Cladding contractors fix insulated roof and wall panels, and other airtight slabs, with a site crane. Slings mark the faces and get in the way of the joint. They need a crane-hung vacuum lifter that grips a panel by one face, carries it flat, and also stands it upright for a wall. One rigger works it from the ground.

The buyer is a contractor that runs its own lifters and repairs them between jobs, so worn parts must come off with hand tools. The lifter hangs on the crane's chain, works outdoors in rain and charges from 100–240 V mains. One accidental touch must not release a load. Ribs divide the panel faces into flat strips, whose positions differ from panel to panel.

| Need | Target or limit |
|---|---|
| Yearly volume | 120 |
| Rated load, flat / upright on a dry face | 400 kg / 200 kg |
| Panel thickness when upright | up to 100 mm |
| Grip with any one vacuum line lost (EN 13155) | at least 2 × rated load |
| Grip after loss of power | 2 × rated load for 5 minutes, with audible warning |
| Panel angle | 0 to 90°, locked at both ends and between |
| Hang of the panel | within 5° of level or plumb |
| Flat strips between ribs | 120 mm wide |
| Face out of flat | up to 5 mm |
| Plan size with the frame flat, at any setting | at most 1.0 × 1.25 m |
| Height above a flat panel | at most 1.4 m |
| Own mass | at most 150 kg |
| Hand force to tilt it empty | at most 120 N |
| Work between charges | 8-hour shift |

# The design

**What the grip has to do**

Two load cases size nearly everything. Flat, 400 kg is 3.92 kN of straight pull. Upright, 200 kg is 1.96 kN of slip, held only by friction. Losing any one vacuum line must still leave twice those loads. I therefore split the grip into two separate circuits, and either must do the job alone.

I count on 60 kPa below the outside air. One circuit then needs 7.85 kN / 60 kPa = 0.131 m². With four pads in two rows, each circuit has two, of 0.065 m² each. The 120 mm strips leave about 94 mm inside a seal, so each pad would be some 720 mm long, and two rows 1.44 m. That breaks the 1.25 m limit. Eight pads of 500 × 100 mm fit. Each encloses 0.0345 m², or 2.07 kN, so four hold 8.3 kN: 2.1 times the flat load. With a friction of 0.5 they hold 4.1 kN upright, also 2.1 times. Each circuit takes diagonally opposite pairs, so either one alone pulls about the middle.

Each pad is a 20 mm aluminium plate, milled with a 5 mm groove for a sponge ring 12 mm high. Two 3 mm rubber strips inside the ring carry the friction, limit the squeeze to a third of the sponge, and keep the way to the port open. At 960 pads a year, milling needs no mould, and a steel-rule die cuts the rings and strips.

**Eight pads on one uneven face**

Rigid pads would leave the low ones unsealed and the high ones overloaded. Each pad therefore hangs on two 12 mm stems with a spring above and below the saddle, and floats 15 mm each way. A spring of 2.8 mm wire with 11 active coils gives 10.1 N/mm. The rated load puts 245 N on each of 16 stems, which move 245 / 20.2 = 12.1 mm, short of the stops. A steel tube in the upper spring ends the travel at 46 mm, before the coils close at 39 mm. The springs must be shot-peened (the model has only zinc plating), because by my estimate plain ones would have almost no fatigue margin. That needs a life test.

Saddles of 60 × 40 mm tube slide along two 40 × 40 × 3 mm crossbars, so the pads can be set to the ribs, and a knob clamps each. The worst bar case is one circuit lost with two pads pushed outward: 981 N × (336 + 236) mm / 4,670 mm³ = 120 MPa, about half the yield of S235. Twice the load, which the grip must hold, gives 240 MPa, just past that yield, so they must become S355; the model still has S235. Each crossbar hangs from a sleeve on a 70 mm carrier tube, pinned 275, 295 or 315 mm from the middle.

**Standing the panel up**

With a 100 mm panel upright, its weight acts about 0.41 m from the tilt axis: 800 N m. The frame adds about 140, so the lock must hold 940 N m. I considered powering the tilt. On the 56 mm arm that fits behind the beam, actuators would have to push 940 / 0.056 = 17 kN between them. The crane is already there, so it raises the panel with its foot on the ground, and the joint only has to turn freely and lock.

The 80 mm square beam runs through two large bearings. Round journals welded on its corners turn in greased bronze bushes of 120 mm bore. A 12 mm index plunger in each ring enters slots at 0, 30, 60 and 90°. Its threaded body also keeps the bush from turning, so the bush need only slide into its ring; a pressed one would not come out with hand tools. Shared evenly, each pin carries 940 / (2 × 0.06) = 7.8 kN, or 70 MPa in shear; one pin alone would see 140 MPa. A dog-point screw in a quarter notch ends the swing.

Two 750 N gas springs help lift the empty frame. Upright they give 2 × 750 × 0.056 = 84 N m of the 140. The other 56 N m take about 90 N at a pad's tip, 0.63 m from the axis. Flat, they stand just past centre and hold the frame down. Their oil damping also slows a loaded frame that is unlocked by mistake.

**Where to hang it**

Tilting moves the centre of mass back by almost 0.3 m. With one fixed eye near the middle, a 200 kg upright panel would lean more than 20°. So the lifting lug is a 25 mm S355 plate that reaches back over the load, with seven holes for the shackle. The first suits a flat panel and the last an upright one of 200 kg. The rigger must choose the hole before the lift.

**Head, vacuum and power**

The head is a box of laser-cut and bent S235, welded and powder-coated. At 120 a year that needs no press tools. Its side walls double as walls of two 2.2 litre vacuum tanks. The hangers enter sockets under the floor and take two M16 bolts each, so the tilting frame comes off as a unit.

Each circuit has its own filter, valve, tank, check valve and pump head. A valve that needs current to hold would draw 0.4 A; two of them over 8 hours use 6.4 Ah, half the battery. I use bistable valves, which stay where the last pulse put them, so a flat battery does not drop the load. Release takes both outer buttons, held for two seconds. A 9 V cell on the relay board sounds the siren if the main supply fails.

The bought pump, charger and valves sit with the relay board on one galvanised chassis that slides in from the back; the battery stands on the floor behind it. Stainless front and rear covers close on sponge gaskets. All wires stay in the head; only four hoses cross the tilt joint. The two to the rear bar sag under the carrier to give the length that the upright frame takes up.

**Building and repairing it**

The head is welded, leak-tested, tapped and coated, then fitted with the chassis and covers. The journals are welded to the beam, the rings slide on, and the carrier is clamped underneath by four studs. The frame is bolted to the head, and the gas springs go in with it upright. Pads are built on the bench and slid onto the bars. For repair, removing an end knob lets the saddles on that side slide off, and the hoses have quick couplings. For a worn tilt bush the gas springs and their cranks come off first, with the frame locked upright, where the springs are all but open; flat, they are squeezed and could fly out. The crane then lays the frame flat, with its foot on the ground, and the frame comes off the head. With the plungers and the stop screws off, each ring slides off the beam, and its bush out of the ring. The filters sit behind the front cover, and the drain taps are reached through windows at the rear.

**Check against the brief**

- Volume: met; no piece made for it needs a mould, and the only special dies are steel-rule ones.
- Rated loads and reserve: 2.1 times with one circuit lost, by calculation, if the four pads share the load evenly. On an uneven face they do not: each should carry 981 N, but its springs stop at 2 × 15 × 20.2 = 606 N. The worst pad's load must be worked out. The upright figure also depends on a friction of 0.5. To be tested by proof loading.
- Power loss: to be tested. Both circuits together still hold twice the load at 30 kPa. Falling from 65 kPa, where the pump is set to start, to 30 kPa, a tank takes in 2.2 × 35 / 101 = 0.76 litres of air, so each circuit may leak 150 ml a minute.
- Angle: met, with locks every 30°, sized for 100 mm panels.
- Hang: met by calculation, within about 4°, where 5° is allowed (28 mm over 0.54 m is 3°, and the springs give 1°), for a panel carried at one angle with the shackle in the matching hole. Missed in a lift that goes from flat to upright, since no single hole serves both ends. The shackle must hang from a carriage that a screw, turned from the ground, moves under load along the top of the lug, over the rear frame's arch; it has to be worked out within the 0.13 m of height and about 20 kg still free.
- Strips: met with 100 mm pads, up to a pitch of 250 mm with the lifter centred on a rib, or 188 mm centred on a strip. At a wider pitch the four pads of a row no longer find a strip each. The buyer must say which pitches occur; longer crossbars would serve up to 300 mm, centred on a rib, and anything wider breaks the 1.0 m limit.
- Out of flat: the travel is enough, sealing is to be tested. Four pads standing 5 mm high need 0.8 kN, and the sprung weight is about 1 kN.
- Plan: met, 0.85 × 1.13 m with bars and pads fully out.
- Height: met, 1.27 m to the top of the link.
- Mass: I allowed 115 kg; the pieces add up to about 130 kg. Within the limit without the carriage and the locking gas springs, to be weighed.
- Hand force: about 90 N, to be tested.
- One rigger on the ground: open. Upright, the buttons stand 0.5 m above the panel's middle, out of reach on a tall one. The buyer must say how tall; those need a remote control.
- Shift: to be tested. The battery runs the 5 A pump for at most 2.4 hours in all, before the other loads. The charger takes 100–240 V, and needs at least 12 / 3 = 4 hours.
- Rain: to be tested with a spray. The covers have gaskets, and the meter, switches and buttons are IP65. So is the charging inlet, both with its plug in and with its cap on: the splash flap of a common IEC inlet cannot shut with the lead in, so rain could reach live mains. The inlet takes only its own lead, which comes with the lifter.
- Accidental release: met; it takes two buttons, held for two seconds.
- Repair with hand tools: met for pads, hoses, gas springs and tilt bushes. The bushes' sliding fit adds 0.1 mm to the journals' 0.6 mm of play; at the plungers, 60 mm from the axis, that lets the locked frame rock by 0.1° more.

A loaded panel that is unlocked in the air sinks flat within seconds, and its lower edge can strike the rigger. The gas springs must therefore lock against closing unless a lever is held; such springs, for 17 kN between them, have to be found and will cost more. The model below has neither these springs nor the shackle's carriage; both must be added before release.

Some weak spots remain. A loaded panel cannot be tilted up by hand in the air. Upright, with the pads pressed fully in, the stems pass the rear cover by only 2.5 mm, and play in the tilt bearings and bar sleeves can take up about 3 mm there, so the head must move forward. The tilt bushes have no seals and depend on regular greasing.

design.py (build123d, millimetres) builds the pieces and their assembly, and ends with product, the parts list, where each made piece names the folder of its shop programs. Its other words: bodies: what moves as one, the first standing still; joins: how the copies of a body hold; joints: a tree, each at 0 in the pose drawn; stops: copies that meet at the end of a range; loops: pins that close a linkage; springs: their two ends; cables: drawn only; order: each copy with the way it comes from, and how far; show: about six seconds of the product at work; stands: false if it is held, hung or bolted down; mounted: what a wall, door or bench holds; carries: the load of its use; yearly: how many are made in a year; spec: the ratings, loads, sizes and flows of such a product; drives: what moves each axis; tools: tool points with their payload. Part 1 of 3:

FILE: design.py
"""Crane-hung vacuum panel lifter: 400 kg, eight sprung pads, two vacuum circuits, tilt from flat to upright."""

from math import cos, dist, hypot, radians, sin, sqrt, tan

from build123d import *


PAYLOAD, VACUUM = 400, 0.7  # kg lifted flat, and bar below the outside air
TILT_TORQUE = 940  # N m on the lock with the upright rating of 200 kg
SIDES = (-1, 1)
UP = (Align.CENTER, Align.CENTER, Align.MIN)
# Ports are parallel Rp threads to ISO 7-1, and fittings have taper R threads that wedge in them; the taper is left out
R14, R14_PITCH, R14_DRILL = 13.157, 1.337, 11.8  # 1/4 in
R12, R12_PITCH, R12_DRILL = 20.955, 1.814, 19  # 1/2 in
PORT_DEPTH, SPIGOT = 11, 9  # depth of a tapped port, length of a fitting's thread

# Pad, with z from the lip of its seal
PAD_L, PAD_W, PAD_T, PAD_R, PAD_CHAMFER = 500, 100, 20, 40, 0.3
PAD_X = (-338, -112, 112, 338)
PORT_Y = 155
SEAL_W, SEAL_H, SEAL_RIM, GROOVE_DEPTH = 10, 12, 3, 5  # squeezed by a third when the strips land; four pads hold 8.3 kN at -60 kPa
FACE_T, FACE_W, FACE_L, FACE_R, FACE_X = 3, 19, 420, 5, 20.5  # two friction strips, which keep the way to the port open
SCREEN_D, SCREEN_T = 18, 2
PAD_TAP, PAD_DRILL = 13, 16  # depths of the M6 holes
BRIDGE_W, BRIDGE_H, BRIDGE_T, BRIDGE_SPAN, BRIDGE_L = 55, 40, 5, 158, 204
BRIDGE_SCREWS, BRIDGE_HOLE = [(i * 19, j * 92) for j in SIDES for i in SIDES], 6.6
STEM_D, STEM_L, STEM_Y, STEM_THREAD = 12, 208, 60, 30
STEM_STUD_D, STEM_STUD_L, STEM_HOLE = 10, 18, 10.2
STEM_FOOT_D, STEM_FLATS, STEM_FLAT_Z, STEM_FLAT_L, STEM_FLAT_R = 14, 12, 11, 16, 4  # the foot seats on the bridge, and has spanner flats
SPRING_GAP = 62.5
SPRING_OD, SPRING_WIRE, SPRING_COILS = 20.6, 2.8, 11
UPPER_FREE, LOWER_FREE = 78.3, 76.5  # the difference carries the pad
FLOAT = 15  # each way
GUIDE_D, GUIDE_BORE, GUIDE_FLANGE_D, GUIDE_FLANGE_T, GUIDE_PRESS = 15, 12.4, 21, 1.5, 0.1
STOP_TUBE_WALL = 0.8
SPRING_L = SPRING_GAP - GUIDE_FLANGE_T
STOP_L = SPRING_L - FLOAT
SADDLE_W, SADDLE_H, SADDLE_L, SADDLE_WALL, SADDLE_R = 40, 60, 150, 4, 6
WINDOW_PLAY, WINDOW_R, WINDOW_DROP = 1, 5, 1
KNOB_D, KNOB_H, KNOB_HUB, KNOB_STUD = 30, 21, 18, 15
CLINCH_HOLE, CLINCH_SHANK, CLINCH_D, CLINCH_H = 10.5, 1.4, 12.7, 5.5  # M8 self-clinching nut under each knob
PAD_BOTTOM = SEAL_H - GROOVE_DEPTH
PAD_TOP = PAD_BOTTOM + PAD_T
BRIDGE_TOP = PAD_TOP + BRIDGE_H
SADDLE_Z = BRIDGE_TOP + SPRING_GAP + SADDLE_H / 2
STEM_NUT_Z = SADDLE_Z + SADDLE_H / 2 + SPRING_GAP

# Crossbars and carrier
BAR, BAR_WALL, BAR_R, BAR_L, BAR_Y, END_KNOB_X = 40, 3, 6, 850, 275, 405
SLEEVE, SLEEVE_WALL, SLEEVE_R, SLEEVE_L = 80, 4, 8, 200
PIN_D, PIN_HOLE, PIN_Y, PIN_L, PIN_STEP = 12, 12.5, 60, 92, 20
CARRIER, CARRIER_WALL, CARRIER_R, CARRIER_L, CARRIER_DROP = 70, 5, 8, 800, 141
CARRIER_HOLES = [s * (BAR_Y + j * PIN_Y + k * PIN_STEP) for s in SIDES for j in SIDES for k in range(3)]
BAR_IN, BAR_STOP_D, BAR_STOP_HEAD = 2, 8, 13  # a screw under the carrier stops each bar before the two rows of pads can meet
BAR_STOP_Y = BAR_Y - BAR_IN - SLEEVE_L / 2 - BAR_STOP_HEAD / 2
CARRIER_CROSS_HOLES = [s * (BAR_Y + j * PIN_Y) for s in SIDES for j in SIDES]
MANIFOLD_L, MANIFOLD_T, MANIFOLD_H, MANIFOLD_BORE_Z = 50, 25, 38, 13
BAR_Z = SADDLE_Z - WINDOW_DROP - WINDOW_PLAY / 2
CARRIER_Z = BAR_Z + BAR / 2 + SLEEVE / 2
AXIS_Z = CARRIER_Z + CARRIER_DROP

# Main beam, cradle and tilt bearings, measured from the tilt axis
TILT = 90
BEAM, BEAM_WALL, BEAM_R, BEAM_L, BEAM_HOLE = 80, 4, 8, 800, 14
BEAM_HOLES = [s * x for s in SIDES for x in (200, 275, 320)]
CRADLE_W, CLAMP_L, SEAT_L, CLAMP_T, CLAMP_HOLE, SEAT_T = 128, 150, 156, 15, 20, 12
STUD_X, STUD_Y, STUD_L = 46, 47, 120  # the studs stand close beside the beam, and locate it
STUDS = [(i * STUD_X, j * STUD_Y) for j in SIDES for i in SIDES]
CHEEK_T, CHEEK_L, CHEEK_H, CHEEK_BEVEL = 10, 260, 93, 30
CHEEK_NOTCH = 14  # keeps the weld off each stud's thread, and lets the tap run through
END_T, END_TOP, END_BOTTOM, SLOT_PLAY = 12, -30, -132, 0.6
SEAT_Z = -BEAM / 2 - SEAT_T
RING_D, RING_BORE, RING_W, RING_X = 140, 125, 58, 70
RING_FLAT, SPOT_D, RING_BOSS_L, PLUNGER_BOSS_D = 68, 30, 12, 28
PLUNGER_X, PLUNGER_PIN, PLUNGER_REACH, PLUNGER_NOSE, PLUNGER_STROKE = 98, 12, 16, 7.5, 10
PLUNGER_THREAD, PLUNGER_PITCH = 20, 1.5
STOP_X, STOP_THREAD, STOP_SCREW_L, STOP_D, STOP_POINT, STOP_BOSS_D = 88, 16, 25, 12, 8, 26  # a set screw with a dog point
NIPPLE_X, NIPPLE_ANGLES = 104, (-45, 45)  # above and below the back
BUSH_BORE, BUSH_PLAY, BUSH_FLANGE_D, BUSH_FLANGE_T = 120, 0.1, 132, 1.5  # it slides into its ring, and the plunger's body keys it
BUSH_HOLES = [(180, PLUNGER_X, PLUNGER_THREAD + 1), (0, STOP_X, STOP_THREAD + 2), *[(angle, NIPPLE_X, 8) for angle in NIPPLE_ANGLES]]  # angle from the back, place, size
LEAD_IN = 0.6
JOURNAL_D, JOURNAL_BORE, JOURNAL_X = 119.4, 95, 65  # 0.6 of play and 2.4 of end float take up the welding
POCKET_PLAY, POCKET_R = 1.2, 6  # the journal's square takes any 80 mm tube to EN 10219
COLLAR_T, NOTCH_DEPTH, INDEX_SLOT, INDEX_ANGLES = 2.3, 31, (17, 12.6), (0, 30, 60, TILT)
JOURNAL_L = RING_X + RING_W - JOURNAL_X
HANGER_X, HANGER_T, HANGER_W, HANGER_FOOT, HANGER_TOP = 120, 12, 124, 30, 139
BOLT_Y, BOLT_Z, BOLT_HOLE = 38, 114, 16.25  # the holes fit the bolts' plain shanks
SPACER_D, SPACER_L, BOLT_SLEEVE_WALL, BOLT_SLEEVE_L, BOLT_SLEEVE_HOLE = 24, 20, 3.5, 26, 25
HEAD_Y, HEAD_RISE = -12, 142  # upright, the stems keep 2 mm from the rear cover at full float

# Two damped gas springs behind the beam carry the empty frame, and brake a loaded one; flat, they stand just past centre
STRUT_X, STRUT_Y, CRANK_Y, CRANK_Z = 144, 200, 57, -5  # their plane, the fixed pivot, and the pivot on the beam
STRUT_OPEN, STRUT_STROKE, STRUT_D, STRUT_ROD, STRUT_TUBE_L, STRUT_NEWTONS = 205, 65, 28, 10, 107, 750
STRUT_NECK, STRUT_FLOOR, PISTON_D, PISTON_L = 13, 16, 24, 6  # from the middle of an eye
STRUT_EYE_D, STRUT_EYE_W, PIVOT_D, PIVOT_L, PIVOT_SCREW = 22, 12, 14, 14, 10  # each eye turns on a clamped sleeve, and is wider than the rod, to keep it off the crank
ARM_ROOT, ARM_TIP_R, ARM_BOSS_D = 32, 14, 22
CRANK_W, CRANK_L, CRANK_H, CRANK_PAD_T, CRANK_SCREW_Z, CRANK_HOLE = 25, 54, 20, 8, 17, 8.4  # the ring passes over the welded pad, and the crank is screwed on afterwards
CRANK_TIP_HOLE = 10  # in the beam, for the tips of the crank's screws
ARM_BOSS_L = STRUT_X - PIVOT_L / 2 - HANGER_X - HANGER_T / 2
CRANK_X = STRUT_X + PIVOT_L / 2 + CRANK_W / 2
CRANK_PIVOT_H = CRANK_Y - BEAM / 2 - CRANK_PAD_T
CRANK_SCREWS = [(0, s * CRANK_SCREW_Z) for s in SIDES]
STRUT_L = dist((STRUT_Y, 0), (CRANK_Y, CRANK_Z))

# Head, with heights from the underside of its floor
HEAD_W, HEAD_H, FRONT, BACK = 300, 424, -130, 70
FRAME_T, SIDE_T, COVER_T = 6, 3, 2
REAR_COVER_T = 1.5
GASKET_T, GASKET_GAP = 1.5, 1  # sponge under the covers, free and squeezed
DEPTH, MIDDLE = BACK - FRONT, (BACK + FRONT) / 2
HANDLE_X, HANDLE_LOW, HANDLE_HIGH, HANDLE_Y = 185, 31, 396, -215
HANDLE_D, HANDLE_WALL, HANDLE_R, HANDLE_HOLE, LUG_R = 26.9, 2.6, 55, 28, 31
ARCH_X, ARCH_SHOULDER, ARCH_TOP, ARCH_R = 178, 450, 466, 12
WINDOW_SILL, WINDOW_RAIL, WINDOW_STEP, WINDOW_TOP, WINDOW_WIDE = 15, 292, 322, 395, 138  # the front frame has a rail behind the covers' seam
FRONT_WINDOW, REAR_WINDOW, REAR_HATCH = 80, 84, 60  # half widths, and the height of the way to the drain taps
SOCKET_W, SOCKET_H, SOCKET_WALL, SOCKET_R = 60, 56, 4, 8
RIB_T, RIB_FRONT, RIB_BACK, RIB_H, RIB_CREST, RIB_LOW = 10, -150, -26, 40, 48, 17
EYE_T, EYE_HOLE, EYE_H, EYE_R = 25, 20, 38, 22  # lifting lug
EYE_Y, EYE_FRONT, EYE_HEEL = 48, -75, 100
EYE_FIRST, EYE_BEHIND, EYE_STEP = 4, 104, 41  # behind the rear arch, the shackle's eyes clear the arch and its weld
EYES = [EYE_FIRST, EYE_Y, *[EYE_BEHIND + k * EYE_STEP for k in range(5)]]  # the first hangs a flat panel level, the last an upright one of 200 kg plumb
TANK_X, TANK_LOW, TANK_HIGH, TANK_T, TANK_PORT_Y, TANK_FEED_Y = 90, 76, 290, 3, 45, -104  # 2.2 litres
TANK_MID, TANK_H, TANK_W = (TANK_LOW + TANK_HIGH) / 2, TANK_HIGH - TANK_LOW, HEAD_W / 2 - SIDE_T - TANK_X
TANK_PORT_X = TANK_X + TANK_W / 2
BOSS_D, BOSS_L, BOSS_PILOT, BOSS_PILOT_D, BOSS_PILOT_L = 22, 12, 17, 16.7, 3
PANEL_BOTTOM, PANEL_SEAM, PANEL_TOP, SEAM_GAP = 2, 305, 422, 1
SCREW_X, SCREW_HOLE = 143, 4.8
STRIP_SCREWS = [(-SCREW_X, 311), (SCREW_X, 311), (-SCREW_X, 415), (0, 415), (SCREW_X, 415)]
COVER_SCREWS = [(0, 9), (-SCREW_X, 68), (SCREW_X, 68), (-SCREW_X, 298), (SCREW_X, 298)]
REAR_SCREWS = [COVER_SCREWS[0], (-SCREW_X, 53), (SCREW_X, 53), *COVER_SCREWS[3:], *STRIP_SCREWS[2:]]  # out of the stems' way
VENT_H = 36  # low in the rear cover, so that rain reaches nothing live
TAP_WINDOW, TAP_WINDOW_H = (34, 36, 5), 40  # a finger reaches each drain tap through the rear cover
DRIP_HOLES, DRIP_D = [(s * 146, 7) for s in SIDES], 5
PLATE_HOLES = [(x, h) for x in (-116, -28) for h in (76, 137)]  # for the rivets of a rating plate
PAN_W, PAN_BOTTOM, PAN_TOP = 172, -14, 1
PAN_L, PAN_H = DEPTH + 2 * (FRAME_T + COVER_T), PAN_TOP - PAN_BOTTOM
PAN_SCREWS = [(s * 42, -5) for s in SIDES]
PAN_NOTCHES, PAN_NOTCH = [(s * PAN_W / 2, -MIDDLE) for s in SIDES], (64, 128, 5)  # spanner room at the hanger nuts
PAN_SLOTS, PAN_SLOT = [(0, y) for y in range(-75, 30, 20)], (90, 6)
BLOCK_W, BLOCK_H, BLOCK_T, BLOCK_X, BLOCK_LOW, OUTLET_X, OUTLET_OUT = 48, 46, 42, 111, 13, 13.5, 26
NOTCH_X, NOTCH_H = 81, 62
BLOCK_PORT_H, BLOCK_PORT_DEPTH, BLOCK_BORE_DEPTH, OUTLET_DEPTH = 29, 13, 31, 34
BLOCK_SCREWS, BLOCK_TAP, BLOCK_DRILL = [(s * 17, 7) for s in SIDES], 12, 15
DIAL_H, METER_X, GAUGE_X, BUTTON_X, INLET_X = 363, -107, (-58, -21), (15, 46, 77), 120
METER_HOLE, GAUGE_HOLE, BUTTON_HOLE = 52, 31, 19
INLET_HOLE, INLET_FLANGE, INLET_PITCH = 24, (26, 31), (19, 24)  # sealed locking inlet, with its two screws on a diagonal
INLET_SCREWS = [(INLET_X + s * INLET_PITCH[0] / 2, DIAL_H - s * INLET_PITCH[1] / 2) for s in SIDES]
HANDLE_ENDS = [(s * HANDLE_X, h) for s in SIDES for h in (HANDLE_LOW, HANDLE_HIGH)]
BLOCK_FIXINGS = [(s * BLOCK_X + x, BLOCK_LOW + h) for s in SIDES for x, h in BLOCK_SCREWS]
FRONT_TAPS, REAR_TAPS = STRIP_SCREWS + COVER_SCREWS + PAN_SCREWS, REAR_SCREWS + PAN_SCREWS

# Inside the head
CHASSIS_W, CHASSIS_LOW, CHASSIS_HIGH, CHASSIS_T, CHASSIS_Y = 160, 18, 388, 3, -40
CHASSIS_SCREWS = [(s * 72, h) for h in (130, 276) for s in SIDES]
TAB_L, TAB_W = 27, 24
BATTERY_L, BATTERY_W, BATTERY_H, MAT_T, MAT_R = 151, 98, 95, 10, 5  # 12 V 12 Ah
STRAP_T, STRAP_L, STRAP_W, STRAP_LEG, STRAP_SCREW_H, STRAP_PLAY = 2, 156, 36, 26, 16, 0.5
BATTERY_Y = CHASSIS_Y + CHASSIS_T + BATTERY_W / 2
BATTERY_TOP = FRAME_T + MAT_T + BATTERY_H
STRAP_SCREWS = [(s * 10, BATTERY_TOP + STRAP_SCREW_H) for s in SIDES]
PUMP_H, MOUNT_L = 200, 12
PUMP_FEET = [(i * 42, j * 40) for j in SIDES for i in SIDES]
VALVE_X, VALVE_H, VALVE_AXIS, VALVE_EAR = 28, 190, 18, 20
VALVE_SCREWS = [(s * VALVE_X + e * VALVE_EAR, VALVE_H) for s in SIDES for e in SIDES]
CHARGER_H, CHARGER_EAR, EARTH_SCREW, EARTH_STUD = 335, 56, (40, 280), (104, 332)
SIREN_D, SIREN_DEPTH, SIREN_Y, EXHAUST_X = 30, 30, -95, 45
GUARD_L, GUARD_T, GUARD_LEG = 100, 1.5, 8
FUSE_L, FUSE_W, FUSE_T, FUSE_Y = 36, 26, 12, 46
FUSE_H = BATTERY_TOP + STRAP_T + FUSE_T / 2
BOARD_W, BOARD_L, BOARD_T, BOARD_H, PILLAR_L = 144, 84, 1.6, 342, 10
BOARD_HOLES = [(i * 66, j * 36) for j in SIDES for i in SIDES]
POWER_ROW, SIGNAL_ROW = 34, -35  # rows of plugs on the board
POWER_PLUGS = {"battery": -30, "pump": 0, "charger": 30}
SIGNAL_PLUGS = {"meter": -55, "gauge A": -42, "gauge B": -28, "valve A": -13, "valve B": 1, "suction": 16, "power": 30, "release": 45, "siren": 58}
PILLARS, PILLAR_D = [(x, BOARD_H + h) for x, h in BOARD_HOLES], 4.2
TAB_HOLE = TANK_X - CHASSIS_SCREWS[1][0]
PUMP_MOUNTS = [(x, PUMP_H + h) for x, h in PUMP_FEET]
CHARGER_SCREWS = [(s * CHARGER_EAR, CHARGER_H) for s in SIDES]
CHASSIS_TAPS = PUMP_MOUNTS + VALVE_SCREWS + CHARGER_SCREWS + STRAP_SCREWS + [EARTH_SCREW]

# Rigging, measured from the shackle's pin
SHACKLE_BAR, SHACKLE_JAW, SHACKLE_PIN, SHACKLE_BOW, SHACKLE_REACH = 16, 27, 19, 43, 60  # 5/8 in bow shackle
SHACKLE_W, SHACKLE_NUT = SHACKLE_JAW + 2 * SHACKLE_BAR, 14  # bolt and nut
HOOK_BAR, HOOK_R, SWIVEL_Z, BAIL_Z = 24, 32, 153, 219
CROWN = SHACKLE_PIN / 2 + SHACKLE_REACH
THROAT_Z = CROWN - HOOK_BAR / 2 + HOOK_R

HEAD_Z = AXIS_Z + HEAD_RISE
SHACKLE_Z = HEAD_Z + HEAD_H + EYE_H + (EYE_HOLE - SHACKLE_PIN) / 2


# ---------------------------------------------------------------- shared features

def half_section(points):
    """The half section of a turned piece, as (radius, z) points."""
    with BuildSketch(Plane.XZ) as section:
        Polygon(*points, align=None)
    return section.sketch


def box_section(width, height, wall, radius):
    with BuildSketch() as section:
        RectangleRounded(width, height, radius)
        RectangleRounded(width - 2 * wall, height - 2 * wall, radius - wall, mode=Mode.SUBTRACT)
    return section.sketch


def pad_outline(inset=0):
    with BuildSketch() as outline:
        RectangleRounded(PAD_W - 2 * inset, PAD_L - 2 * inset, PAD_R - inset)
    return outline.sketch


def hexagon(flats, z=0):
    with BuildSketch(Plane.XY.offset(z)) as outline:
        RegularPolygon(flats / 2, 6, major_radius=False)
    return outline.sketch


def drilled(d, depth):
    """The room of a blind hole from z = 0 down, with the point of a 140 degree drill."""
    with BuildPart() as room:
        revolve(half_section([(0, 0), (d / 2, 0), (d / 2, -depth), (0, -depth - d / 2 * tan(radians(20)))]))
    return room.part


def strip_section(outer_face, thickness, plane):
    """The section of a bent strip whose outer face runs through the points and whose metal lies to the right; bends of one thickness inside."""
    points = [Vector(*p) for p in outer_face]
    rights = [Vector((b - a).Y, -(b - a).X).normalized() for a, b in zip(points, points[1:])]
    shifts = [rights[0], *(a + b for a, b in zip(rights, rights[1:])), rights[-1]]
    middle = [p + shift * (thickness / 2) for p, shift in zip(points, shifts)]
    with BuildSketch(plane) as section:
        with BuildLine():
            FilletPolyline(*middle, radius=1.5 * thickness)
        trace(line_width=thickness)
    return section.sketch


def facing(origin, z, x=None):
    """A place whose z axis points the given way."""
    return Location(Plane(origin, x_dir=x, z_dir=z))


# ---------------------------------------------------------------- pads

def make_pad_plate():
    with BuildPart() as plate:
        extrude(pad_outline(), PAD_T)
        chamfer(plate.edges().group_by(Axis.Z)[-1], PAD_CHAMFER)
        extrude(pad_outline(SEAL_RIM) - pad_outline(SEAL_RIM + SEAL_W), GROOVE_DEPTH, mode=Mode.SUBTRACT)
        with Locations((0, PORT_Y, 0)):
            Cylinder(R14 / 2, PAD_T, align=UP, mode=Mode.SUBTRACT)
            Cylinder(SCREEN_D / 2, SCREEN_T, align=UP, mode=Mode.SUBTRACT)
        with Locations(*[(x, y, PAD_T) for x, y in BRIDGE_SCREWS]):
            Hole(3, PAD_TAP)
            add(drilled(5, PAD_DRILL), mode=Mode.SUBTRACT)
    return plate.part


def make_pad_seal():
    with BuildPart() as seal:
        extrude(pad_outline(SEAL_RIM) - pad_outline(SEAL_RIM + SEAL_W), SEAL_H)
    return seal.part


def make_pad_face():
    with BuildPart() as face:
        with BuildSketch():
            RectangleRounded(FACE_W, FACE_L, FACE_R)
        extrude(amount=FACE_T)
    return face.part


def make_bridge():
    foot, leg = BRIDGE_L / 2, BRIDGE_SPAN / 2
    upper_face = [(-foot, BRIDGE_T), (-leg, BRIDGE_T), (-leg, BRIDGE_H), (leg, BRIDGE_H), (leg, BRIDGE_T), (foot, BRIDGE_T)]
    with BuildPart() as bridge:
        extrude(strip_section(upper_face, BRIDGE_T, Plane.YZ), BRIDGE_W / 2, both=True)
        with Locations(*BRIDGE_SCREWS):
            Hole(BRIDGE_HOLE / 2)
        with Locations(*[(0, s * STEM_Y) for s in SIDES]):
            Hole(STEM_HOLE / 2)
    return bridge.part


def make_stem():
    """The top of its foot ends the pad's travel upward."""
    stud, foot, r = STEM_STUD_D / 2, STEM_FOOT_D / 2, STEM_D / 2
    with BuildPart() as stem:
        revolve(half_section([(0, -STEM_STUD_L), (stud - 1, -STEM_STUD_L), (stud, 1 - STEM_STUD_L), (stud, 0), (foot, 0), (foot, STOP_L), (r, STOP_L),
                              (r, STEM_L - 1.2), (r - 1.2, STEM_L), (0, STEM_L)]))
        with BuildSketch(Plane.XZ), Locations(*[(s * (STEM_FLATS / 2 + STEM_FLAT_R), STEM_FLAT_Z) for s in SIDES]):
            SlotOverall(STEM_FLAT_L, 2 * STEM_FLAT_R, rotation=90)
        extrude(amount=foot, both=True, mode=Mode.SUBTRACT)
    return stem.part


def make_guide_bush():
    """One in each wall of the saddle guides a stem and seats a spring; z = 0 lies on the saddle."""
    bore, seat, flange = GUIDE_BORE / 2, (GUIDE_D + GUIDE_PRESS) / 2, GUIDE_FLANGE_D / 2
    with BuildPart() as bush:
        revolve(half_section([(bore, -SADDLE_WALL), (seat - 0.4, -SADDLE_WALL), (seat, 0.4 - SADDLE_WALL), (seat, 0),
                              (flange, 0), (flange, GUIDE_FLANGE_T), (bore, GUIDE_FLANGE_T)]))
    return bush.part


def make_stop_tube():
    """Stands inside an upper spring, and ends the pad's travel downward."""
    with BuildPart() as tube:
        Cylinder(STEM_FOOT_D / 2, STOP_L, align=UP)
        Hole(STEM_FOOT_D / 2 - STOP_TUBE_WALL)
    return tube.part


def coil():
    """The room that a spring takes as fitted."""
    with BuildPart() as spring:
        Cylinder(SPRING_OD / 2, SPRING_L, align=UP)
        Hole(SPRING_OD / 2 - SPRING_WIRE)
    return spring.part


def make_upper_spring():
    return coil()


def make_lower_spring():
    return coil()


def make_saddle():
    with BuildPart() as saddle:
        extrude(Plane.XZ * box_section(SADDLE_W, SADDLE_H, SADDLE_WALL, SADDLE_R), SADDLE_L / 2, both=True)
        with BuildSketch(Plane.YZ), Locations((0, -WINDOW_DROP)):
            RectangleRounded(BAR + WINDOW_PLAY, BAR + WINDOW_PLAY, WINDOW_R)
        extrude(amount=SADDLE_W, both=True, mode=Mode.SUBTRACT)
        with Locations(*[(0, s * STEM_Y) for s in SIDES]):
            Hole(GUIDE_D / 2)
        with Locations((0, 0, SADDLE_H / 2)):
            Hole(CLINCH_HOLE / 2, SADDLE_WALL)
    return saddle.part


# ---------------------------------------------------------------- crossbars and carrier

def make_crossbar():
    with BuildPart() as bar:
        extrude(Plane.YZ * box_section(BAR, BAR, BAR_WALL, BAR_R), BAR_L / 2, both=True)
        with Locations(*[(s * END_KNOB_X, 0, BAR / 2) for s in SIDES]):
            Hole(CLINCH_HOLE / 2, BAR_WALL)
    return bar.part


def make_bar_sleeve():
    with BuildPart() as sleeve:
        extrude(Plane.XZ * box_section(SLEEVE, SLEEVE, SLEEVE_WALL, SLEEVE_R), SLEEVE_L / 2, both=True)
        with Locations(*[Location((0, s * PIN_Y, 0), (0, turn, 0)) for s in SIDES for turn in (0, 90)]):
            Hole(PIN_HOLE / 2)
    return sleeve.part


def make_carrier_tube():
    with BuildPart() as tube:
        extrude(Plane.XZ * box_section(CARRIER, CARRIER, CARRIER_WALL, CARRIER_R), CARRIER_L / 2, both=True)
        with Locations(*[(0, y) for y in CARRIER_HOLES]):
            Hole(PIN_HOLE / 2)
        with Locations(*[Location((0, y, 0), (0, 90, 0)) for y in CARRIER_CROSS_HOLES]):
            Hole(PIN_HOLE / 2)
        with Locations(*[facing((0, s * BAR_STOP_Y, -CARRIER / 2), (0, 0, -1)) for s in SIDES]):
            Hole(BAR_STOP_D / 2, CARRIER_WALL)  # M8
    return tube.part


def make_manifold():
    """Splits one hose between two pads; the outlets lie along x."""
    with BuildPart() as block:
        with Locations((0, 0, -MANIFOLD_BORE_Z)):
            Box(MANIFOLD_L, MANIFOLD_T, MANIFOLD_H, align=UP)
        with Locations(*[facing((s * MANIFOLD_L / 2, 0, 0), (s, 0, 0)) for s in SIDES], (0, 0, MANIFOLD_H - MANIFOLD_BORE_Z)):
            Hole(R14 / 2, PORT_DEPTH)
            Hole(R14_DRILL / 2, MANIFOLD_L / 2)
    return block.part


# ---------------------------------------------------------------- beam, cradle and tilt bearings

def make_main_beam():
    with BuildPart() as beam:
        extrude(Plane.YZ * box_section(BEAM, BEAM, BEAM_WALL, BEAM_R), BEAM_L / 2, both=True)
        with Locations(*[Location((x, 0, 0), (90, 0, 0)) for x in BEAM_HOLES]):
            Hole(BEAM_HOLE / 2)
        with Locations(*[facing((s * CRANK_X, BEAM / 2, CRANK_Z + z), (0, 1, 0)) for s in SIDES for _, z in CRANK_SCREWS]):
            Hole(CRANK_TIP_HOLE / 2, BEAM_WALL)
    return beam.part


def make_clamp_plate():
    with BuildPart() as plate:
        with BuildSketch():
            RectangleRounded(CRADLE_W, CLAMP_L, 3)
            with Locations(*STUDS):
                Circle(6.75, mode=Mode.SUBTRACT)
            Circle(CLAMP_HOLE / 2, mode=Mode.SUBTRACT)
        extrude(amount=CLAMP_T)
    return plate.part


def make_seat_plate():
    with BuildPart() as plate:
        Box(CRADLE_W, SEAT_L, SEAT_T, align=UP)
        with Locations(*STUDS):
            Hole(6)  # M12
    return plate.part


def make_cradle_cheek():
    end = CHEEK_L / 2
    with BuildPart() as cheek:
        with BuildSketch():
            Polygon((-end, -CHEEK_H), (end, -CHEEK_H), (end, -CHEEK_BEVEL), (end - CHEEK_BEVEL, 0), (CHEEK_BEVEL - end, 0), (-end, -CHEEK_BEVEL), align=None)
            with Locations(*[(s * STUD_Y, 0) for s in SIDES]):
                Circle(CHEEK_NOTCH, mode=Mode.SUBTRACT)
        extrude(amount=CHEEK_T)
    return cheek.part


def make_cradle_end():
    """Stands on the carrier and slots over both cheeks."""
    hanging = (Align.CENTER, Align.MAX)
    with BuildPart() as end:
        with BuildSketch():
            with Locations((0, END_TOP)):
                Rectangle(CRADLE_W, END_TOP - END_BOTTOM, align=hanging)
            with Locations((0, CARRIER / 2 - CARRIER_DROP)):
                Rectangle(CARRIER, CARRIER, align=hanging, mode=Mode.SUBTRACT)
            with Locations(*[(s * (CARRIER + CHEEK_T) / 2, SEAT_Z) for s in SIDES]):
                Rectangle(CHEEK_T + 2 * SLOT_PLAY, CHEEK_H, align=hanging, mode=Mode.SUBTRACT)
        extrude(amount=END_T)
    return end.part


def radial(angle, r, z):
    """A place on a ring or journal, so many degrees from +x, whose z axis points outward and whose x axis lies along the beam."""
    return Rot(0, 0, angle) * facing((r, 0, z), (1, 0, 0), (0, 0, 1))


def journal_pocket():
    """Its +x and -y sides lie against the beam's back and underside, and so clock both journals alike."""
    with BuildSketch() as pocket:
        with Locations((-POCKET_PLAY / 2, POCKET_PLAY / 2)):
            RectangleRounded(BEAM + POCKET_PLAY, BEAM + POCKET_PLAY, POCKET_R)
    return pocket.sketch


def make_journal():
    """Welded on the beam's corners. The stop screw runs in the quarter notch; the plunger enters the index slots."""
    bore, r, collar = JOURNAL_BORE / 2, JOURNAL_D / 2, BUSH_FLANGE_D / 2
    with BuildPart() as journal:
        revolve(half_section([(bore, 0), (collar, 0), (collar, COLLAR_T), (r, COLLAR_T), (r, JOURNAL_L - 1), (r - 1, JOURNAL_L), (bore, JOURNAL_L)]))
        extrude(journal_pocket(), JOURNAL_L, mode=Mode.SUBTRACT)
        with Locations((-STOP_D / 2, STOP_D / 2, 0)):
            Box(RING_D, RING_D, NOTCH_DEPTH, align=(Align.MIN, Align.MAX, Align.MIN), mode=Mode.SUBTRACT)
        with BuildSketch(*[Plane(radial(180 - angle, r, PLUNGER_X - JOURNAL_X)) for angle in INDEX_ANGLES]):
            SlotOverall(*INDEX_SLOT)
        extrude(amount=bore - r - 1, mode=Mode.SUBTRACT)
    return journal.part


def make_bearing_bush():
    bore, r, flange = BUSH_BORE / 2, (RING_BORE - BUSH_PLAY) / 2, BUSH_FLANGE_D / 2
    with BuildPart() as bush:
        revolve(half_section([(bore + LEAD_IN, -BUSH_FLANGE_T), (flange, -BUSH_FLANGE_T), (flange, 0), (r, 0), (r, RING_W - LEAD_IN),
                              (r - LEAD_IN, RING_W), (bore, RING_W), (bore, LEAD_IN - BUSH_FLANGE_T)]))
        for angle, x, d in BUSH_HOLES:
            with Locations(radial(angle, r, x - RING_X)):
                Hole(d / 2, 6)
    return bush.part


def make_bearing_ring():
    """+x is the back, with a flat for the stop screw; the plunger enters from the front."""
    bore, r = RING_BORE / 2, RING_D / 2
    with BuildPart() as ring:
        revolve(half_section([(bore + LEAD_IN, 0), (r, 0), (r, RING_W - 1), (r - 1, RING_W), (bore, RING_W), (bore, LEAD_IN)]))
        with Locations((RING_FLAT, 0, 0)):
            Box(r, r, RING_W, align=(Align.MIN, Align.CENTER, Align.MIN), mode=Mode.SUBTRACT)
        with Locations(radial(180, r, PLUNGER_X - RING_X)):
            CounterBoreHole(PLUNGER_THREAD / 2, SPOT_D / 2, r - RING_FLAT, 12)
        with Locations(radial(0, r, STOP_X - RING_X)):
            Hole(STOP_THREAD / 2, 12)
        with Locations(*[radial(angle, r, NIPPLE_X - RING_X) for angle in NIPPLE_ANGLES]):
            Hole(3, 12)  # M6
    return ring.part


def tapped_boss(outside, thread, length=RING_BOSS_L):
    """Welded on and tapped through with what it stands on, for a longer thread."""
    with BuildPart() as boss:
        Cylinder(outside / 2, length, align=UP)
        Hole(thread / 2)
    return boss.part


def make_plunger_boss():
    return tapped_boss(PLUNGER_BOSS_D, PLUNGER_THREAD)


def make_stop_boss():
    return tapped_boss(STOP_BOSS_D, STOP_THREAD)


def make_arm_boss():
    return tapped_boss(ARM_BOSS_D, PIVOT_SCREW, ARM_BOSS_L)


def make_strut_arm():
    """Welded on the back of a ring, in the hanger's plane."""
    r = RING_D / 2
    root = sqrt(r ** 2 - ARM_ROOT ** 2)
    with BuildPart() as arm:
        with BuildSketch() as outline:
            with BuildLine():
                flank = Polyline((STRUT_Y, -ARM_TIP_R), (root, -ARM_ROOT), (root, ARM_ROOT), (STRUT_Y, ARM_TIP_R))
                ThreePointArc(flank @ 1, (STRUT_Y + ARM_TIP_R, 0), flank @ 0)
            make_face()
            add(Circle(r, mode=Mode.PRIVATE) & Rectangle(2 * RING_FLAT, RING_D, mode=Mode.PRIVATE), mode=Mode.SUBTRACT)
        extrude(amount=HANGER_T, dir=(0, 0, 1))
        with Locations((STRUT_Y, 0)):
            Hole(PIVOT_SCREW / 2)  # M10
    return arm.part


def make_crank_pad():
    with BuildPart() as pad:
        Box(CRANK_W, CRANK_L, CRANK_PAD_T, align=UP)
        with Locations(*CRANK_SCREWS):
            Hole(4)  # M8
    return pad.part


def make_crank():
    """Stands on its pad at z = 0; the gas spring's pivot screws into its side."""
    with BuildPart() as crank:
        Box(CRANK_W, CRANK_L, CRANK_H, align=UP)
        with Locations(*CRANK_SCREWS):
            Hole(CRANK_HOLE / 2)
        with Locations(facing((0, 0, CRANK_PIVOT_H), (1, 0, 0))):
            Hole(PIVOT_SCREW / 2)  # M10
    return crank.part


def make_hanger():
    front, back = HEAD_Y - HANGER_W / 2, HEAD_Y + HANGER_W / 2
    with BuildPart() as hanger:
        with BuildSketch() as outline:
            Polygon((-HANGER_W / 2, HANGER_FOOT), (back, HANGER_FOOT), (back, HANGER_TOP), (front, HANGER_TOP), (front, HEAD_RISE - SOCKET_H), align=None)
            fillet(outline.vertices().group_by(Axis.Y)[-1], 10)
            Circle(RING_D / 2, mode=Mode.SUBTRACT)
            with Locations(*[(HEAD_Y + s * BOLT_Y, BOLT_Z) for s in SIDES]):
                Circle(BOLT_HOLE / 2, mode=Mode.SUBTRACT)
        extrude(amount=HANGER_T)
    return hanger.part


def spacer_tube(length, bore):
    with BuildPart() as spacer:
        Cylinder(SPACER_D / 2, length, align=UP)
        Hole(bore / 2)
    return spacer.part


def make_hanger_spacer():
    return spacer_tube(SPACER_L, BOLT_HOLE)


def make_hanger_sleeve():
    """Slides in the socket's inner wall, so that the bolt clamps a solid stack against the outer one."""
    return spacer_tube(BOLT_SLEEVE_L, SPACER_D - 2 * BOLT_SLEEVE_WALL)


# ---------------------------------------------------------------- head frame

def frame_outline(passes):
    """Arch, side strips and the four handle lugs of the front and the rear frame; the arch is notched for what passes through it."""
    side, notch, tab = HEAD_W / 2, passes / 2 + SLOT_PLAY, PAN_BOTTOM + 2 * COVER_T
    low, high = HANDLE_LOW + LUG_R, HANDLE_HIGH - LUG_R
    with BuildSketch() as outline:
        with BuildLine():
            Polyline((0, tab), (PAN_W / 2, tab), (PAN_W / 2, 0), (HANDLE_X, 0))
            ThreePointArc((HANDLE_X, 0), (HANDLE_X + LUG_R, HANDLE_LOW), (HANDLE_X, low))
            Polyline((HANDLE_X, low), (side, low), (side, high), (HANDLE_X, high))
            ThreePointArc((HANDLE_X, high), (HANDLE_X + LUG_R, HANDLE_HIGH), (HANDLE_X, HANDLE_HIGH + LUG_R))
            Polyline((HANDLE_X, HANDLE_HIGH + LUG_R), (ARCH_X, HANDLE_HIGH + LUG_R), (ARCH_X, ARCH_SHOULDER))
            SagittaArc((ARCH_X, ARCH_SHOULDER), (notch, ARCH_TOP), -3)
            Polyline((notch, ARCH_TOP), (notch, HEAD_H), (0, HEAD_H))
            mirror(about=Plane.YZ)
        make_face()
        fillet([v for v in outline.vertices() if abs(v.Y - ARCH_SHOULDER) < 0.01], ARCH_R)
    return outline.sketch


def window_outline(half_width, top, hatch=0):
    """The openings in a frame: wide at the instruments, and at the bottom if there is a hatch."""
    standing = (Align.CENTER, Align.MIN)
    with BuildSketch() as window:
        with Locations((0, WINDOW_SILL)):
            Rectangle(2 * half_width, top - WINDOW_SILL, align=standing)
            if hatch:
                Rectangle(2 * WINDOW_WIDE, hatch - WINDOW_SILL, align=standing)
        with Locations((0, WINDOW_STEP)):
            Rectangle(2 * WINDOW_WIDE, WINDOW_TOP - WINDOW_STEP, align=standing)
        fillet(window.vertices(), 5)
    return window.sketch


def front_windows():
    return window_outline(FRONT_WINDOW, WINDOW_RAIL)


def rear_window():
    return window_outline(REAR_WINDOW, WINDOW_TOP, REAR_HATCH)


def make_front_frame():
    with BuildPart() as frame:
        extrude(frame_outline(EYE_T + 2 * RIB_T) - front_windows(), FRAME_T, dir=(0, 0, 1))
        with Locations(*[(x, h + (HANDLE_HOLE - HANDLE_D) / 2) for x, h in HANDLE_ENDS]):
            Hole(HANDLE_HOLE / 2)  # each leg lies on the floor of its hole
        with Locations(*[(s * BLOCK_X, BLOCK_LOW + BLOCK_PORT_H) for s in SIDES]):
            Hole(15)  # passes the outlet tee
        with Locations(*DRIP_HOLES):
            Hole(DRIP_D / 2)
        with Locations(*BLOCK_FIXINGS):
            Hole(2.75)
        with Locations(*FRONT_TAPS):
            Hole(2)  # M4
    return frame.part


def make_rear_frame():
    with BuildPart() as frame:
        extrude(frame_outline(EYE_T) - rear_window(), FRAME_T, dir=(0, 0, 1))
        with Locations(*HANDLE_ENDS):
            Hole(3)  # vents the handles
        with Locations(*REAR_TAPS):
            Hole(2)  # M4
    return frame.part


def make_side_plate():
    with BuildPart() as plate:
        Box(DEPTH, HEAD_H - 2 * FRAME_T, SIDE_T, align=UP)
    return plate.part


def make_roof_plate():
    with BuildPart() as plate:
        Box(HEAD_W, DEPTH, FRAME_T, align=UP)
    return plate.part


def make_floor_plate():
    with BuildPart() as plate:
        Box(HEAD_W, DEPTH, FRAME_T, align=UP)
        with Locations(*[(s * TANK_PORT_X, TANK_PORT_Y - MIDDLE) for s in SIDES]):
            Hole(4.5)  # takes the drain tubes
        with Locations((0, SIREN_Y - MIDDLE)):
            Hole((SIREN_D + 0.5) / 2)
        with Locations(*[(s * EXHAUST_X, SIREN_Y - MIDDLE) for s in SIDES]):
            Hole(6)  # lets the pump's exhaust and any water out
    return plate.part


def make_tank_shell():
    """With a side plate and the two frames it closes one reserve tank. The web's outer face is z = 0; x is its height."""
    half = TANK_H / 2
    with BuildPart() as shell:
        extrude(strip_section([(half, TANK_W), (half, 0), (-half, 0), (-half, TANK_W)], TANK_T, Plane.XZ), DEPTH / 2, both=True)
        with Locations((0, TANK_FEED_Y - MIDDLE, 0)):
            Hole(BOSS_PILOT / 2)
        with Locations(facing((0, TANK_PORT_Y - MIDDLE, TANK_W / 2), (1, 0, 0))):
            Hole(BOSS_PILOT / 2)
    return shell.part


def make_tank_boss():
    bore, pilot, r = R14 / 2, BOSS_PILOT_D / 2, BOSS_D / 2
    with BuildPart() as boss:
        revolve(half_section([(bore, -BOSS_PILOT_L), (pilot, -BOSS_PILOT_L), (pilot, 0), (r, 0), (r, BOSS_L - 0.5), (r - 0.5, BOSS_L), (bore, BOSS_L)]))
    return boss.part


def make_hanger_socket():
    with BuildPart() as socket:
        extrude(box_section(SOCKET_W, DEPTH, SOCKET_WALL, SOCKET_R), -SOCKET_H)
        with Locations(*[facing((0, s * BOLT_Y - MIDDLE, BOLT_Z - HEAD_RISE), (1, 0, 0)) for s in SIDES]):
            Hole(BOLT_HOLE / 2)
        with Locations(*[facing((-SOCKET_W / 2, s * BOLT_Y - MIDDLE, BOLT_Z - HEAD_RISE), (-1, 0, 0)) for s in SIDES]):
            Hole(BOLT_SLEEVE_HOLE / 2, SOCKET_WALL)
    return socket.part


def make_rib():
    """Runs from the lifting lug through the notch of the front arch; it ends ahead of the shackle's eyes, and leaves room for its weld."""
    with BuildPart() as rib:
        with BuildSketch() as outline:
            Polygon((RIB_FRONT, 0), (RIB_BACK, 0), (RIB_BACK, RIB_LOW), (RIB_BACK - 27, RIB_CREST), (FRONT + 25, RIB_CREST),
                    (FRONT + 5, RIB_H), (RIB_FRONT, RIB_H), align=None)
            fillet([v for v in outline.vertices() if v.Y > 1], 10)
        extrude(amount=RIB_T)
    return rib.part


def make_lifting_lug():
    """Stands on the roof, and reaches back through the rear arch over an upright load. It is welded to the arch's back only, clear of the shackle."""
    end, top = EYES[-1], EYE_H + EYE_R
    with BuildPart() as lug:
        with BuildSketch() as outline:
            with BuildLine():
                edge = Polyline((end, top), (RIB_BACK, top), (EYE_FRONT, RIB_LOW), (EYE_FRONT, 0), (EYE_HEEL, 0), (end, EYE_H - EYE_R))
                ThreePointArc(edge @ 1, (end + EYE_R, EYE_H), edge @ 0)
            make_face()
            fillet([v for v in outline.vertices() if abs(v.X - RIB_BACK) < 0.01], EYE_R)
        extrude(amount=EYE_T, dir=(0, 0, 1))
        with Locations(*[(y, EYE_H) for y in EYES]):
            Hole(EYE_HOLE / 2)
    return lug.part


def make_handle():
    corners = [(BACK, HANDLE_LOW), (HANDLE_Y, HANDLE_LOW), (HANDLE_Y, HANDLE_HIGH), (BACK, HANDLE_HIGH)]
    with BuildPart() as handle:
        with BuildLine(Plane.YZ):
            FilletPolyline(*corners, radius=HANDLE_R)
        with BuildSketch(Plane((0, BACK, HANDLE_LOW), z_dir=(0, -1, 0))):
            Circle(HANDLE_D / 2)
            Circle(HANDLE_D / 2 - HANDLE_WALL, mode=Mode.SUBTRACT)
        sweep()
    return handle.part


def make_chassis_tab():
    with BuildPart() as tab:
        with BuildSketch() as outline:
            Rectangle(TAB_L, TAB_W, align=(Align.MIN, Align.CENTER))
            fillet(outline.vertices().group_by(Axis.X)[-1], 6)
        extrude(amount=FRAME_T)
        with Locations((TAB_HOLE, 0)):
            Hole(3)  # M6
    return tab.part


# ---------------------------------------------------------------- covers and what they hide


def panel_outline(low, high, screws):
    with BuildSketch() as outline:
        with Locations((0, (low + high) / 2)):
            RectangleRounded(HEAD_W, high - low, 1.5)
        with Locations(*screws):
            Circle(SCREW_HOLE / 2, mode=Mode.SUBTRACT)
    return outline.sketch


def make_control_strip():
    with BuildPart() as strip:
        with BuildSketch():
            add(panel_outline(PANEL_SEAM + SEAM_GAP / 2, PANEL_TOP, STRIP_SCREWS))
            with Locations((METER_X, DIAL_H)):
                Circle((METER_HOLE + 0.5) / 2, mode=Mode.SUBTRACT)
            with Locations(*[(x, DIAL_H) for x in GAUGE_X]):
                Rectangle(GAUGE_HOLE, GAUGE_HOLE, mode=Mode.SUBTRACT)
            with Locations(*[(x, DIAL_H) for x in BUTTON_X]):
                Circle((BUTTON_HOLE + 0.4) / 2, mode=Mode.SUBTRACT)
            with Locations((INLET_X, DIAL_H)):
                Circle(INLET_HOLE / 2, mode=Mode.SUBTRACT)
            with Locations(*INLET_SCREWS):
                Circle(1.8, mode=Mode.SUBTRACT)
        extrude(amount=COVER_T)
    return strip.part


def block_notches():
    with BuildSketch() as notches:
        with Locations(*[(s * (NOTCH_X + HEAD_W / 2), 0) for s in SIDES]):
            RectangleRounded(HEAD_W, 2 * NOTCH_H, 2)
    return notches.sketch


def make_front_gasket():
    """Lies under the control strip and the front cover, and closes the seam between them."""
    with BuildPart() as gasket:
        extrude(panel_outline(PANEL_BOTTOM, PANEL_TOP, STRIP_SCREWS + COVER_SCREWS) - block_notches() - front_windows(), GASKET_T, dir=(0, 0, 1))
    return gasket.part


def make_rear_gasket():
    with BuildPart() as gasket:
        extrude(panel_outline(PANEL_BOTTOM, PANEL_TOP, REAR_SCREWS) - rear_window(), GASKET_T, dir=(0, 0, 1))
    return gasket.part


def make_front_cover():
    with BuildPart() as cover:
        with BuildSketch():
            add(panel_outline(PANEL_BOTTOM, PANEL_SEAM - SEAM_GAP / 2, COVER_SCREWS) - block_notches())
            with Locations(*PLATE_HOLES):
                Circle(2, mode=Mode.SUBTRACT)
        extrude(amount=COVER_T)
    return cover.part


def make_rear_cover():
    with BuildPart() as cover:
        with BuildSketch():
            add(panel_outline(PANEL_BOTTOM, PANEL_TOP, REAR_SCREWS))
            with Locations((0, VENT_H)), GridLocations(70, 12, 2, 3):
                SlotOverall(56, 4, mode=Mode.SUBTRACT)
            with Locations(*[(s * TANK_PORT_X, TAP_WINDOW_H) for s in SIDES]):
                RectangleRounded(*TAP_WINDOW, mode=Mode.SUBTRACT)
        extrude(amount=REAR_COVER_T)
    return cover.part


def make_bottom_cover():
    end = PAN_L / 2
    with BuildPart() as pan:
        extrude(strip_section([(end, PAN_H), (end, 0), (-end, 0), (-end, PAN_H)], COVER_T, Plane.YZ), PAN_W / 2, both=True)
        with BuildSketch():
            with Locations(*PAN_SLOTS):
                SlotOverall(*PAN_SLOT)
            with Locations(*PAN_NOTCHES):
                RectangleRounded(*PAN_NOTCH)
        extrude(amount=COVER_T, mode=Mode.SUBTRACT)
        with Locations(*[facing((x, 0, h - PAN_BOTTOM), (0, 1, 0)) for x, h in PAN_SCREWS]):
            Hole(SCREW_HOLE / 2)
    return pan.part


def make_chassis():
    with BuildPart() as chassis:
        with BuildSketch():
            with Locations((0, (CHASSIS_LOW + CHASSIS_HIGH) / 2)):
                RectangleRounded(CHASSIS_W, CHASSIS_HIGH - CHASSIS_LOW, 6)
            with Locations(*CHASSIS_SCREWS):
                Circle(3.75, mode=Mode.SUBTRACT)
        extrude(amount=CHASSIS_T)
        with Locations(*CHASSIS_TAPS):
            Hole(2)  # M4
        with Locations(*PILLARS):
            Hole(PILLAR_D / 2)
    return chassis.part

def make_battery_clamp():
    """A cross that lies on the battery: three legs hold it, and the fourth stands up against the chassis."""
    x, y, t = STRAP_L / 2, BATTERY_W / 2, STRAP_T
    back = y + STRAP_PLAY + t
    with BuildPart() as clamp:
        extrude(strip_section([(-x, t - STRAP_LEG), (-x, t), (x, t), (x, t - STRAP_LEG)], t, Plane.XZ), STRAP_W / 2, both=True)
        extrude(strip_section([(t - y, STRAP_LEG), (t - y, t), (back, t), (back, t - STRAP_LEG)], t, Plane.YZ), STRAP_W / 2, both=True)
        with Locations(*[facing((sx, -y, STRAP_SCREW_H), (0, -1, 0)) for sx, _ in STRAP_SCREWS]):
            Hole(SCREW_HOLE / 2, t)
    return clamp.part


def make_battery_mat():
    with BuildPart() as mat:
        with BuildSketch():
            RectangleRounded(BATTERY_L, BATTERY_W, MAT_R)
        extrude(amount=MAT_T)
    return mat.part


def make_relay_board():
    with BuildPart() as board:
        Box(BOARD_W, BOARD_L, BOARD_T, align=UP)
        with Locations(*BOARD_HOLES):
            Hole(1.6)
    return board.part


def make_outlet_block():
    """Its back is y = 0. The Rp1/2 bore from the back breaks into both Rp1/4 outlets."""
    with BuildPart() as block:
        Box(BLOCK_W, BLOCK_T, BLOCK_H, align=(Align.CENTER, Align.MAX, Align.MIN))
        with Locations(*[facing((s * OUTLET_X, -OUTLET_OUT, 0), (0, 0, -1)) for s in SIDES]):
            Hole(R14 / 2, PORT_DEPTH)
            add(drilled(R14_DRILL, OUTLET_DEPTH), mode=Mode.SUBTRACT)
        with Locations(facing((0, 0, BLOCK_PORT_H), (0, 1, 0))):
            Hole(R12 / 2, BLOCK_PORT_DEPTH)
            add(drilled(R12_DRILL, BLOCK_BORE_DEPTH), mode=Mode.SUBTRACT)
        with Locations(*[facing((x, 0, h), (0, 1, 0)) for x, h in BLOCK_SCREWS]):
            Hole(2.5, BLOCK_TAP)
            add(drilled(4.2, BLOCK_DRILL), mode=Mode.SUBTRACT)
    return block.part


# ---------------------------------------------------------------- bought: rigging

def make_shackle_bow():
    leg, r, blend = (SHACKLE_JAW + SHACKLE_BAR) / 2, (SHACKLE_BOW + SHACKLE_BAR) / 2, 20
    centre = CROWN - SHACKLE_BOW / 2
    neck = centre - sqrt((r + blend) ** 2 - (leg + blend) ** 2)
    x, z = (leg + blend) * r / (r + blend), centre + (neck - centre) * r / (r + blend)
    with BuildPart() as bow:
        with BuildLine(Plane.XZ):
            Line((leg, 12), (leg, neck))
            TangentArc((leg, neck), (x, z), tangent=(0, 1))
            ThreePointArc((x, z), (0, centre + r), (-x, z))
            TangentArc((-leg, neck), (-x, z), tangent=(0, 1))
            Line((-leg, neck), (-leg, 12))
        with BuildSketch(Plane.XY.offset(12)), Locations((leg, 0)):
            Circle(SHACKLE_BAR / 2 - 0.05)
        sweep()
        with Locations(*[Location((s * leg, 0, 0), (0, 90, 0)) for s in SIDES]):
            Cylinder(SHACKLE_PIN, SHACKLE_BAR)
        with Locations(Location((0, 0, 0), (0, 90, 0))):
            Hole(SHACKLE_PIN / 2)
    return bow.part


def make_shackle_bolt():
    return hex_bolt(SHACKLE_PIN, SHACKLE_W + SHACKLE_NUT + 4, 28, 9)


def make_shackle_nut():
    return nut(SHACKLE_PIN, 28, SHACKLE_NUT)


def make_hook():
    lean = radians(45)
    y, z = HOOK_R * cos(lean), THROAT_Z + HOOK_R * sin(lean)
    with BuildPart() as hook:
        with BuildLine(Plane.YZ):
            Line((-HOOK_R, THROAT_Z + 6), (-HOOK_R, THROAT_Z))
            ThreePointArc((-HOOK_R, THROAT_Z), (0, THROAT_Z - HOOK_R), (y, z))
            slope = Line((y, z), (y - 10, z + 10))
            JernArc(slope @ 1, slope % 1, (y - 10) / (1 - cos(lean)), -45)
        with BuildSketch(Plane.XY.offset(THROAT_Z + 6)), Locations((0, -HOOK_R)):
            Circle(HOOK_BAR / 2)
        sweep()
        with Locations((0, -HOOK_R, THROAT_Z + 6)):
            Cone(HOOK_BAR / 2, 5, 22, align=UP)
        revolve(half_section([(0, SWIVEL_Z - 6), (16, SWIVEL_Z - 6), (16, SWIVEL_Z), (8, SWIVEL_Z), (8, SWIVEL_Z + 26),
                              (13, SWIVEL_Z + 26), (13, SWIVEL_Z + 36), (0, SWIVEL_Z + 36)]))
    return hook.part


def make_hook_latch():
    with BuildPart() as latch:
        with BuildSketch(Plane.YZ):
            tip, root = (6 - HOOK_R, THROAT_Z + 26), (-12.5, SWIVEL_Z - 8)
            Polygon(tip, root, (root[0] - 0.7, root[1] + 0.4), (tip[0] - 0.7, tip[1] + 0.4), align=None)
        extrude(amount=7, both=True)
    return latch.part


def make_swivel_bail():
    r = 23.5
    with BuildPart() as bail:
        with BuildLine(Plane.XZ):
            Line((r, SWIVEL_Z + 14), (r, BAIL_Z))
            ThreePointArc((r, BAIL_Z), (0, BAIL_Z + r), (-r, BAIL_Z))
            Line((-r, BAIL_Z), (-r, SWIVEL_Z + 14))
        with BuildSketch(Plane.XY.offset(SWIVEL_Z + 14)), Locations((r, 0)):
            Circle(6)
        sweep()
        with BuildSketch(Plane.XY.offset(SWIVEL_Z + 0.3)):
            SlotOverall(2 * r + 14, 36)
            Circle(8.1, mode=Mode.SUBTRACT)
        extrude(amount=25.7)
    return bail.part


def make_connecting_link():
    """Its lower bend carries the swivel's bail; the crane's chain takes the upper one."""
    with BuildPart() as link:
        with BuildLine(Plane.YZ):
            for s in SIDES:
                Line((s * 16, 10), (s * 16, 44))
            ThreePointArc((-16, 44), (0, 60), (16, 44))
            ThreePointArc((-16, 10), (0, -6), (16, 10))
        with BuildSketch(Plane.XY.offset(10)), Locations((0, -16)):
            Circle(6)
        sweep()
        with Locations(facing((0, 0, 27), (0, 1, 0))):
            Cylinder(8, 50)
    return link.part


# ---------------------------------------------------------------- bought: hand controls

PLUNGER_BARREL = 36


def make_plunger_body():
    r = PLUNGER_THREAD / 2
    with BuildPart() as body:
        revolve(half_section([(0, -PLUNGER_NOSE), (r, -PLUNGER_NOSE), (r, RING_BOSS_L), (r + 1, RING_BOSS_L), (r + 1, PLUNGER_BARREL), (0, PLUNGER_BARREL)]))
        with Locations(*[(s * (r + 2), 0, PLUNGER_BARREL - 9) for s in SIDES]):
            Box(4, 2 * r, 9, align=UP, mode=Mode.SUBTRACT)  # spanner flats
        Hole(PLUNGER_PIN / 2 + 0.05)
        with Locations((0, 0, 10)):
            Cylinder(PLUNGER_PIN / 2 + 2, 3 + PLUNGER_STROKE, align=UP, mode=Mode.SUBTRACT)
    return body.part


def make_plunger_pin():
    r, top = PLUNGER_PIN / 2, PLUNGER_BARREL + 14
    with BuildPart() as pin:
        revolve(half_section([(0, -PLUNGER_REACH), (r - 1, -PLUNGER_REACH), (r, 1 - PLUNGER_REACH), (r, 10), (r + 1.9, 10), (r + 1.9, 13), (r, 13),
                              (r, PLUNGER_BARREL), (10, PLUNGER_BARREL), (10, top - 1), (9, top), (7, top), (7, top - 3), (0, top - 3)]))
        with Locations(facing((0, 8, PLUNGER_BARREL + 6), (0, 1, 0))):
            Cylinder(3, 24, align=UP)
    return pin.part


def make_plunger_grip():
    with BuildPart() as grip:
        Cylinder(5.5, 34, align=UP)
        fillet(grip.edges().sort_by(Axis.Z)[-1], 3)
        Cylinder(3, 18, align=UP, mode=Mode.SUBTRACT)
    return grip.part


def make_stop_screw():
    r, point = STOP_THREAD / 2, STOP_D / 2
    with BuildPart() as screw:
        add(hexagon_blank(19, 11))
        revolve(half_section([(0, -STOP_SCREW_L), (point - 0.3, -STOP_SCREW_L), (point, 0.3 - STOP_SCREW_L), (point, STOP_POINT - STOP_SCREW_L),
                              (r, STOP_POINT + 1 - STOP_SCREW_L), (r, 0), (0, 0)]))
    return screw.part


def strut_end(d, end):
    """An eye on the origin, about x, and a round body along z."""
    start = STRUT_NECK
    with BuildPart() as body:
        with BuildSketch(Plane.YZ):
            Circle(STRUT_EYE_D / 2)
            Rectangle(STRUT_EYE_W, start + 1, align=(Align.CENTER, Align.MIN))
            Circle(PIVOT_D / 2 + 0.05, mode=Mode.SUBTRACT)
        extrude(amount=STRUT_EYE_W / 2, both=True)
        revolve(half_section([(0, start), (d / 2 - 1, start), (d / 2, start + 1), (d / 2, end - 1), (d / 2 - 1, end), (0, end)]))
    return body.part


def make_strut_tube():
    with BuildPart() as tube:
        add(strut_end(STRUT_D, STRUT_NECK + STRUT_TUBE_L))
        with Locations((0, 0, STRUT_FLOOR)):
            Cylinder(PISTON_D / 2 + 0.05, STRUT_STROKE + PISTON_L, align=UP, mode=Mode.SUBTRACT)
            Cylinder(STRUT_ROD / 2 + 0.05, STRUT_TUBE_L, align=UP, mode=Mode.SUBTRACT)
    return tube.part


def make_strut_rod():
    end = STRUT_OPEN - STRUT_STROKE - STRUT_FLOOR
    with BuildPart() as rod:
        add(strut_end(STRUT_ROD, end))
        with Locations((0, 0, end - PISTON_L)):
            Cylinder(PISTON_D / 2, PISTON_L, align=UP)  # its nozzle, the gas and the oil are left out
    return rod.part


def make_strut_sleeve():
    return washer(PIVOT_SCREW + 0.2, PIVOT_D, PIVOT_L)


def make_knob():
    with BuildPart() as knob:
        revolve(half_section([(0, -KNOB_STUD), (3.3, -KNOB_STUD), (4, 0.7 - KNOB_STUD), (4, 0), (KNOB_HUB / 2, 0), (KNOB_HUB / 2, KNOB_H - 10),
                              (KNOB_D / 2, KNOB_H - 8), (KNOB_D / 2, KNOB_H - 2), (KNOB_D / 2 - 2, KNOB_H), (0, KNOB_H)]))
        with Locations((0, 0, KNOB_H - 10)), PolarLocations(KNOB_D / 2 + 3, 7):
            Cylinder(5, 12, align=UP, mode=Mode.SUBTRACT)
    return knob.part


def make_clinch_nut():
    with BuildPart() as clinch:
        revolve(half_section([(4, -CLINCH_H), (CLINCH_D / 2, -CLINCH_H), (CLINCH_D / 2, 0), (CLINCH_HOLE / 2, 0), (CLINCH_HOLE / 2, CLINCH_SHANK), (4, CLINCH_SHANK)]))
    return clinch.part
